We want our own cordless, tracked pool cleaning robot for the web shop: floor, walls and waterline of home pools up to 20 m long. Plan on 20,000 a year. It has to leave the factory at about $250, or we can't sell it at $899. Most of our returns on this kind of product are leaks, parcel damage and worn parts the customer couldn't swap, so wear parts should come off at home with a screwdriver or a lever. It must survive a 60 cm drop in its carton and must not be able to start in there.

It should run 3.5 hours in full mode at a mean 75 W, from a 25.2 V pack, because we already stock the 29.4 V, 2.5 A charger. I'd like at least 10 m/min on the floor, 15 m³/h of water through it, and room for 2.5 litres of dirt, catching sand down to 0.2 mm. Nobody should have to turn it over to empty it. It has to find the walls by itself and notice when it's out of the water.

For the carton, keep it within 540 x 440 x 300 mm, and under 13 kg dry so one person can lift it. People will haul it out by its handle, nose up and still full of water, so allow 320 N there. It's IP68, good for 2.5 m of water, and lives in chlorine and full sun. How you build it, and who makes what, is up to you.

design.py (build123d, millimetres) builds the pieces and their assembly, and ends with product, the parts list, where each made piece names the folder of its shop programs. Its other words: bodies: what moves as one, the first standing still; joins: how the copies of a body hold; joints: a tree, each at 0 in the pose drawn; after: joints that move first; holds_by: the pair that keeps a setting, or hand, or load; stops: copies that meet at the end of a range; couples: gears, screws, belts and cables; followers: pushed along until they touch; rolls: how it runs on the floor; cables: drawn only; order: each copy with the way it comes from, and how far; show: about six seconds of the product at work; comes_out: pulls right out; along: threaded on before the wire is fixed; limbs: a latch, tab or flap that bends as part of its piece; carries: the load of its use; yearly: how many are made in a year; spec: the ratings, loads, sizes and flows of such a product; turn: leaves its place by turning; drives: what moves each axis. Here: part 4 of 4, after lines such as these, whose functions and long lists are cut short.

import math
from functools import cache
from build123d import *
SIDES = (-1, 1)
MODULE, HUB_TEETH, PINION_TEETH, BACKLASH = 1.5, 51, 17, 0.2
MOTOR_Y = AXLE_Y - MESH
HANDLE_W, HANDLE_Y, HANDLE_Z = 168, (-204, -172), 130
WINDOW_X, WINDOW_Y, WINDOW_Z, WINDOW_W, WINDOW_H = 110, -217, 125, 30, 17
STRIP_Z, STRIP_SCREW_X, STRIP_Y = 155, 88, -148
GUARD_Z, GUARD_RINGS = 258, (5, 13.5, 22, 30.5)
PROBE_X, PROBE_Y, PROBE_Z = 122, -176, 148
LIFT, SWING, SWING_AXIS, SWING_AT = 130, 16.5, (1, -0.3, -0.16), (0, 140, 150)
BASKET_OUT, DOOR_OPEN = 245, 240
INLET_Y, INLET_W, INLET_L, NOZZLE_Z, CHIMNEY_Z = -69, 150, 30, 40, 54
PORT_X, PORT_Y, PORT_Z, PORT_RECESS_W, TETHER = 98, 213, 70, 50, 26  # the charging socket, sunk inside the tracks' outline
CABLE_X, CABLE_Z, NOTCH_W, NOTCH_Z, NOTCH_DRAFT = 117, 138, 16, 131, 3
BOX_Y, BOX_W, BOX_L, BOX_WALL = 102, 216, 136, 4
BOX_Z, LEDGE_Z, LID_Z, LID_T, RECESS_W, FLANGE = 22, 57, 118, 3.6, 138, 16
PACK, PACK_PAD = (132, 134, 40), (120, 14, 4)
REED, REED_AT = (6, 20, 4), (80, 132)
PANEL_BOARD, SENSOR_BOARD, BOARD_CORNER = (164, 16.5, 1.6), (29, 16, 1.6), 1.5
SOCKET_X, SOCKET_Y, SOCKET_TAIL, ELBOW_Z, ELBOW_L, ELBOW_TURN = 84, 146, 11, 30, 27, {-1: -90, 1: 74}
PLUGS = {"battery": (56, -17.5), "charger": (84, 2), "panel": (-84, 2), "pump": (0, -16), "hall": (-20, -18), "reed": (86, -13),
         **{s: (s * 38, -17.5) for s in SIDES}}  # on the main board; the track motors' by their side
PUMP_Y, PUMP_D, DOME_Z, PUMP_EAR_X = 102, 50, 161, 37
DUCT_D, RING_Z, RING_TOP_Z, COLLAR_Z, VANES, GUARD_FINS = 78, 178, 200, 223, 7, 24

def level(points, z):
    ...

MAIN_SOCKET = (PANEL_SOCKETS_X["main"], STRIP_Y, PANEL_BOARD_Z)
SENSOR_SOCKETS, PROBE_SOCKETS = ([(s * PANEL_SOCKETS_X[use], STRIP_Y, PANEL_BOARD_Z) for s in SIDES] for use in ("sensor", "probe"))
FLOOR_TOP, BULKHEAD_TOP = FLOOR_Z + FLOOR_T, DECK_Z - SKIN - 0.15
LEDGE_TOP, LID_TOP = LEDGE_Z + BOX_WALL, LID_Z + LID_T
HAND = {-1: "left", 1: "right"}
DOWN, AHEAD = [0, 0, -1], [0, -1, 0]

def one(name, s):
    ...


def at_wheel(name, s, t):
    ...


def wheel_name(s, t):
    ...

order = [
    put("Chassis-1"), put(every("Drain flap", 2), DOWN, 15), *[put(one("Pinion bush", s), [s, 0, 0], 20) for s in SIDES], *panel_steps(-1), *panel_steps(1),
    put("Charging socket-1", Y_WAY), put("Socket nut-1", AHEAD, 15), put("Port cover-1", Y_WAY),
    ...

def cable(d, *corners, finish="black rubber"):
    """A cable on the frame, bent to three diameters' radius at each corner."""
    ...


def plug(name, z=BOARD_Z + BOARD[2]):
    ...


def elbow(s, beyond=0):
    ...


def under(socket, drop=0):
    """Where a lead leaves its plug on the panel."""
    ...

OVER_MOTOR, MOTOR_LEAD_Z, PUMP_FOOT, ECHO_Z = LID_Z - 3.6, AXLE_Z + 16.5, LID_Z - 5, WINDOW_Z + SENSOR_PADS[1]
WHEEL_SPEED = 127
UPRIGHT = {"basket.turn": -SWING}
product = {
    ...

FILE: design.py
    "stops": [{"joint": "basket.slide", "at": -LIFT, "between": ["Hood-1", "Shell-1"]}, *[{"joint": "door", "at": end, "between": ["Basket door-1", "Basket frame-1"]} for end in (0, DOOR_OPEN)]],
    "couples": [couple for s in SIDES for couple in (
        {"follows": f"{HAND[s]} pinion", "drive": wheel_name(s, 1), "ratio": -HUB_TEETH / PINION_TEETH, "between": [one("Drive pinion", s), at_wheel("Wheel", s, 1)]},
        {"follows": wheel_name(s, -1), "drive": wheel_name(s, 1), "between": [at_wheel("Wheel", s, -1), at_wheel("Wheel", s, 1)], "belt": one("Track", s)},
        {"follows": f"{HAND[s]} idler", "drive": wheel_name(s, -1), "ratio": -HUB_TEETH / PINION_TEETH, "between": [one("Idler gear", s), at_wheel("Wheel", s, -1)]},
        {"follows": f"{HAND[s]} brush", "drive": f"{HAND[s]} idler", "ratio": -1, "between": [one("Brush gear", s), one("Idler gear", s)]})],
    "drives": [*[{"joint": wheel_name(s, 1), "by": [one("Gearmotor", s), one("Gearmotor shaft", s)], "rated": 3, "peak": 7, "speed": WHEEL_SPEED} for s in SIDES],
               {"joint": "impeller", "by": ["Pump motor-1", "Pump shaft-1"], "rated": 0.22, "peak": 0.4, "speed": 16800}],  # about 20 m3/h

    "rolls": {"along": AHEAD, "wheels": [[wheel_name(s, 1), at_wheel("Wheel", s, 1)] for s in SIDES]},
    # Rails: 25.2 V 10 A from the battery, through the fuse and the power switch; 3.3 V 3 A from the main board's converter, behind that switch; 29.4 V 2.5 A from the charger;
    # 3.3 V 0.6 A for the panel alone, from a standby converter that the reed feeds. The power key holds the switch on over a core of its own: the key, a broken lead or the magnetic cap cuts all drives.
    # Track motors: a DRV8871 bridge each (limited to 1.25 A, the peak torque), with the encoder, on a six-core lead. Pump: a DRV8316 (limited to 5.5 A, the peak torque) on a three-core lead; its Hall sensors reach the controller on a five-core one.
    # Gyroscope and beeper: on the main board; the reed on two cores. Keys and lamps: on the panel board, four cores from the main board through the lid's left connector.
    # Infrared sensors (four cores, on a switched and limited 3 V supply) and water probes (two): plugged into the panel board. Charging socket: two cores through the right connector. No brakes.
    "cables": [
        cable(4, *[(PLUGS["battery"][0], MOTOR_Y - 30, z) for z in (BOX_Z + BOX_WALL + PACK[2], OVER_MOTOR)], plug("battery", OVER_MOTOR), plug("battery"), finish="red rubber"),
        *[cable(3.5, (PLUGS[s][0], MOTOR_Y + 12.3, MOTOR_LEAD_Z), plug(s, MOTOR_LEAD_Z), plug(s)) for s in SIDES],
        cable(4, (12, 88, PUMP_FOOT), *level([(12, 88), (12, 44), (-14, 44), (-14, 80)], 99), plug("pump", 99), plug("pump")),
        cable(3, (4, 104, PUMP_FOOT), *level([(4, 104), (4, 50), (-16, 50), (-16, 112)], 91), plug("hall", 91), plug("hall")),
        cable(2, (REED_AT[0], 134, LEDGE_TOP + REED[2]), (REED_AT[0], 134, 73), (102, 133, 73), (102, 133, 98), plug("reed", 98), plug("reed")),
        *[cable(3, (s * SOCKET_X, SOCKET_Y, LID_TOP - SOCKET_TAIL), (s * SOCKET_X, SOCKET_Y, 101), (s * 30, 138, 101), (s * 30, 162, 98), plug(name, 92), plug(name))
          for s, name in zip(SIDES, ("panel", "charger"))],
        cable(4, elbow(1), elbow(1, 18.3), (PORT_X, PORT_Y - SOCKET_TAIL - 12.5, PORT_Z), (PORT_X, PORT_Y - SOCKET_TAIL, PORT_Z)),
        cable(5, elbow(-1), elbow(-1, 24), *level([(-CABLE_X - 14, 40), (-CABLE_X - 14, -35)], LID_TOP + ELBOW_Z), (-CABLE_X, -85, CABLE_Z),
              (-CABLE_X, STRIP_Y - 1, CABLE_Z), under((5 - CABLE_X, STRIP_Y), 20), under(MAIN_SOCKET, 20), under(MAIN_SOCKET)),
        *[cable(3, under(at), under(at, 13), (s * WINDOW_X, -174, under(at, 13)[2]), (s * WINDOW_X, -190, ECHO_Z), (s * WINDOW_X, WINDOW_Y + 9 + SENSOR_BOARD[2], ECHO_Z)) for s, at in zip(SIDES, SENSOR_SOCKETS)],
        *[cable(2, under(at), under(at, 8), under((s * 104, -166), 8), (s * 104, -166, PROBE_Z - 3), (s * (PROBE_X - 4.3), PROBE_Y + 2.4, PROBE_Z - 3)) for s, at in zip(SIDES, PROBE_SOCKETS)],
    ],
    "carries": [{"on": ["Basket door-1"], "newtons": 30}],  # a basket full of wet leaves
    "spec": {"size": [495, 395, None], "grams": 11400, "volts": 25.2, "watts": 75, "run_hours": 3.5, "ip": 68,  # the mean draw and endurance in full mode
             "loads": [{"in": "Motor box-1", "bar": 0.25},  # 2.5 m of water, which presses from outside
                       {"on": "Shell-1", "newtons": 320, "way": AHEAD, "at": [0, HANDLE_Y[0], HANDLE_Z + 10]}],  # it hangs nose up from the handle, full of water
             "flows": [{"of": "water", "bar": 0.05, "in": [0, INLET_Y, FLOOR_TOP], "out": [DUCT_D / 4, PUMP_Y + 4, GUARD_Z - 6], "open": {**UPRIGHT, "basket.slide": -LIFT, "flap": 60}}]},
    "order": order,
    "show": [{"move": UPRIGHT, "seconds": 0.6}, {"move": {"basket.slide": -LIFT}, "seconds": 1}, {"move": {"roll": 500, "impeller": 3600}, "seconds": 3, "steady": True},
             {"move": {"basket.slide": BASKET_OUT / 3}, "seconds": 1.2}, {"move": {"basket.slide": 0}, "seconds": 0.5}, {"move": {"basket.turn": 0}, "seconds": 0.6}],
}
